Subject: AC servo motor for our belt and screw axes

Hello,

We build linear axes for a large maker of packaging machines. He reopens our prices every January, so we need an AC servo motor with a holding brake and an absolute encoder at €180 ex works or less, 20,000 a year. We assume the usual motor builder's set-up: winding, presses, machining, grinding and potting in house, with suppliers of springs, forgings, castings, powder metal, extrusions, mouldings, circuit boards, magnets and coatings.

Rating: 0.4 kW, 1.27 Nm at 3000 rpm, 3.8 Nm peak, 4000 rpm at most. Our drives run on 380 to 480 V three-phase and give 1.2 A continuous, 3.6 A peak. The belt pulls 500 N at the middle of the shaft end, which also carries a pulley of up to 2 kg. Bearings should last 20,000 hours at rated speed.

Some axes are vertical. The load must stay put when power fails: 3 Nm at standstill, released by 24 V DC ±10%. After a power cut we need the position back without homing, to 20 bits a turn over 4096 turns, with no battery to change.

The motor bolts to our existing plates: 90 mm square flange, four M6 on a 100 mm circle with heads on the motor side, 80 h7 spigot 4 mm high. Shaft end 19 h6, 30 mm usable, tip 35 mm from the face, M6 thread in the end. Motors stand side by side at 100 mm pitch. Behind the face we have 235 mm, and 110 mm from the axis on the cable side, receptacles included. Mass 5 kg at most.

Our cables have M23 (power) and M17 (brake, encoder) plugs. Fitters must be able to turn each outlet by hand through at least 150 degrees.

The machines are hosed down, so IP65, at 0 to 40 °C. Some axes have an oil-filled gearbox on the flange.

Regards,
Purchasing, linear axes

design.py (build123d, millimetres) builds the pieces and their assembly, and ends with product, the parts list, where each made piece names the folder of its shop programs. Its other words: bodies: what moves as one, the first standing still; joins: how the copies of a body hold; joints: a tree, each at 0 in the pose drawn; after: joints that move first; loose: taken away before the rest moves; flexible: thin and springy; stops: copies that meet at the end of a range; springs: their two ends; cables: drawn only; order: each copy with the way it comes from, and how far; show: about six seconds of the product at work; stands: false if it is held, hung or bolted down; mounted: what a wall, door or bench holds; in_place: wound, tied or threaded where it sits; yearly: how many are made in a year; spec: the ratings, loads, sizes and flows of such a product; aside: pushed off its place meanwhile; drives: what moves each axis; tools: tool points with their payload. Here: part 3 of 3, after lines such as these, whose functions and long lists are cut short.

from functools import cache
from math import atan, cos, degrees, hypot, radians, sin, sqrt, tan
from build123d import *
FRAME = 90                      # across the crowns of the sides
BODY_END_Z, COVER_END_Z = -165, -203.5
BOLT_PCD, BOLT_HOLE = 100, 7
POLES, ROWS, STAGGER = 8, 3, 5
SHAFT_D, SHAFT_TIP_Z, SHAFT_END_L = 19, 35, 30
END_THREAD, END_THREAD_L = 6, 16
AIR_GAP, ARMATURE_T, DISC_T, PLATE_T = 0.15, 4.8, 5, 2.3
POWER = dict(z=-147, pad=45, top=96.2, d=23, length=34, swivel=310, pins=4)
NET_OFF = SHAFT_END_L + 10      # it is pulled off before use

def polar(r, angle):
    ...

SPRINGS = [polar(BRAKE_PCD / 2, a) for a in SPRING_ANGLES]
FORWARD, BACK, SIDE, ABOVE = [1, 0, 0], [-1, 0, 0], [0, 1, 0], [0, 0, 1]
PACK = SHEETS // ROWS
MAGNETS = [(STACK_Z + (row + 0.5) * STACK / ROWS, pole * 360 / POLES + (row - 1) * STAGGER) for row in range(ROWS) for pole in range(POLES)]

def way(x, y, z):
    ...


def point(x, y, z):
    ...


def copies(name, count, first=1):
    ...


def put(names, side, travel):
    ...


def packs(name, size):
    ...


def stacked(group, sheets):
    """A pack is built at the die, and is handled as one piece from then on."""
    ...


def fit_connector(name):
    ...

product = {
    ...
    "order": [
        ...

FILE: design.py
        # So is the rear housing, before the brake goes in. The power connector brings its leads, and the brake its own plug.
        {"group": "rear end", "steps": [
            {"put": ["Rear housing-1"]}, put("Bearing O-ring-1", BACK, 20),
            put(["Rear bearing inner-1", "Rear bearing outer-1"], BACK, 25), put("Wave spring-1", BACK, 15), put("Rear circlip-1", BACK, 12),
            *fit_connector("Power"), put("Earth lug-1", FORWARD, 30),
            {"group": "earth screw", "steps": [{"put": ["Earth screw-1"]}, put("Earth washer-1", BACK, 8)]}, put("@earth screw", FORWARD, 35),
            put("Lead plug-1", FORWARD, 30), put("Phase plug screw-1", FORWARD, 35),
            {"group": "brake", "steps": [
                {"put": ["Brake yoke-1"]},
                {"group": "wound spool", "steps": [{"put": ["Brake spool-1"]}, {"put": ["Brake coil-1"], "in_place": "wound"}]},
                put("@wound spool", FORWARD, 20), put("Spacer-4", BACK, 10), put("Lead plug-2", BACK, 15), put("Brake plug screw-1", BACK, 25),
                put(copies("Brake spring", len(SPRINGS)), FORWARD, 20), put(copies("Spacer", 3), FORWARD, 10),
                put("Armature-1", FORWARD, 15), put("Friction disc-1", FORWARD, 10), put("Brake plate-1", FORWARD, 15), put(copies("Brake plate screw", 3), FORWARD, 25)]},
            # The brake's plug enters between its two ribs 6 mm before home, which squares it and clocks the brake.
            put("@brake", FORWARD, 30), put(copies("Brake mounting screw", 3), FORWARD, 45), put("Housing O-ring-2", FORWARD, 40), put("Cover O-ring-1", BACK, 10)]},
        # The dowel enters 8 mm before home, the register 5.5 mm, and the plugs 5 mm.
        put("@rear end", BACK, 70), put(copies("Rear screw", 4), BACK, 50),
        {"group": "drive end", "steps": [
            {"put": ["Front flange-1"]},
            put(["Front bearing inner-1", "Front bearing outer-1"], BACK, 25), put("Front circlip-1", BACK, 10), put("Housing O-ring-1", BACK, 15),
            {"group": "rotor", "steps": [
                {"put": ["Shaft-1"]}, put("Balance ring-1", BACK, 140), put("Core key-1", SIDE, 10),
                *[step for k, pack in enumerate(packs("Rotor lamination", PACK)[::-1], 1) for step in (stacked(f"rotor pack {k}", pack), put(f"@rotor pack {k}", BACK, 140))],
                put("Balance ring-2", BACK, 90),
                # The magnets are bonded between the ribs and banded; only then is the rotor magnetised.
                *[put(name, way(*polar(1, angle), 0), 10) for name, (z, angle) in zip(copies("Magnet", POLES * ROWS), MAGNETS)],
                {"put": ["Magnet band-1"], "in_place": "wound"},
                put("Key-1", SIDE, 10), put("Brake hub-1", BACK, 80), put("Shaft circlip-2", BACK, 70)]},
            put("@rotor", BACK, 65), put("Shaft circlip-1", FORWARD, 45)]},
        # The rotor goes in last, so it never hangs on one bearing. A 15 mm guide mandrel, bolted into the shaft's taper, runs ahead through the rear bearing
        # and keeps the magnets off the bore; a sleeve round it backs the inner ring. The brake is lifted with 24 V at its connector, so that the disc floats.
        # The shaft is on the rear bearing 11 mm before home; the hub meets the disc at 9.5 mm, and is turned until its teeth enter.
        put("@drive end", FORWARD, 160) | {"aside": {"Armature-1": way(0, 0, -AIR_GAP)}}, put(copies("Flange screw", 4), FORWARD, 25),
        {"group": "encoder", "steps": [{"put": ["Encoder body-1", "Encoder shaft-1"]}, put("Torque plate-1", FORWARD, 20), put(copies("Encoder screw", 2), FORWARD, 20)]},
        put("@encoder", BACK, 20), put("Encoder bolt-1", BACK, 55), put(copies("Torque plate screw", 2), BACK, 40),
        # The encoder connector goes on the loose cover, with its leads and plug through the hole; the plug is mated before the cover is closed.
        {"group": "cover", "steps": [{"put": ["Encoder cover-1"]}, *fit_connector("Encoder")]},
        put("Encoder plug-1", BACK, 15), put("@cover", BACK, 40), put(copies("Cover screw", 4), BACK, 45),
        put("Shaft seal-1", FORWARD, 40),       # over a thin sleeve, which carries its lip past the shoulder
        put("Heat label-1", ABOVE, 10), put("Rating label-1", SIDE, 10), put("Shipping net-1", FORWARD, NET_OFF),
    ],
    "show": [{"move": {"net": NET_OFF}, "seconds": 0.6}, {"move": {"brake": AIR_GAP}, "seconds": 0.4}, {"move": {"shaft": 1080}, "seconds": 2.5}, {"move": {"shaft": 900}, "seconds": 0.8},
             {"move": {"shaft": 0}, "seconds": 2}, {"move": {"brake": 0}, "seconds": 0.5}],
    "stands": False, "mounted": ["Front flange-1"],
    "spec": {"size": [SHAFT_TIP_Z - COVER_END_Z, FRAME / 2 + POWER["top"], FRAME], "grams": 4500, "volts": 400, "watts": 400, "ip": 65,
             "mates": [["Front flange-1", f"PCD {BOLT_PCD}"], ["Shaft-1", f"M{END_THREAD}"]],
             "loads": [{"on": "Shaft-1", "newtons": 500, "way": [0, 0, -1], "at": point(0, 0, SHAFT_TIP_Z - SHAFT_END_L / 2)}, {"joint": "shaft", "newton_metres": 3.8}]},
}
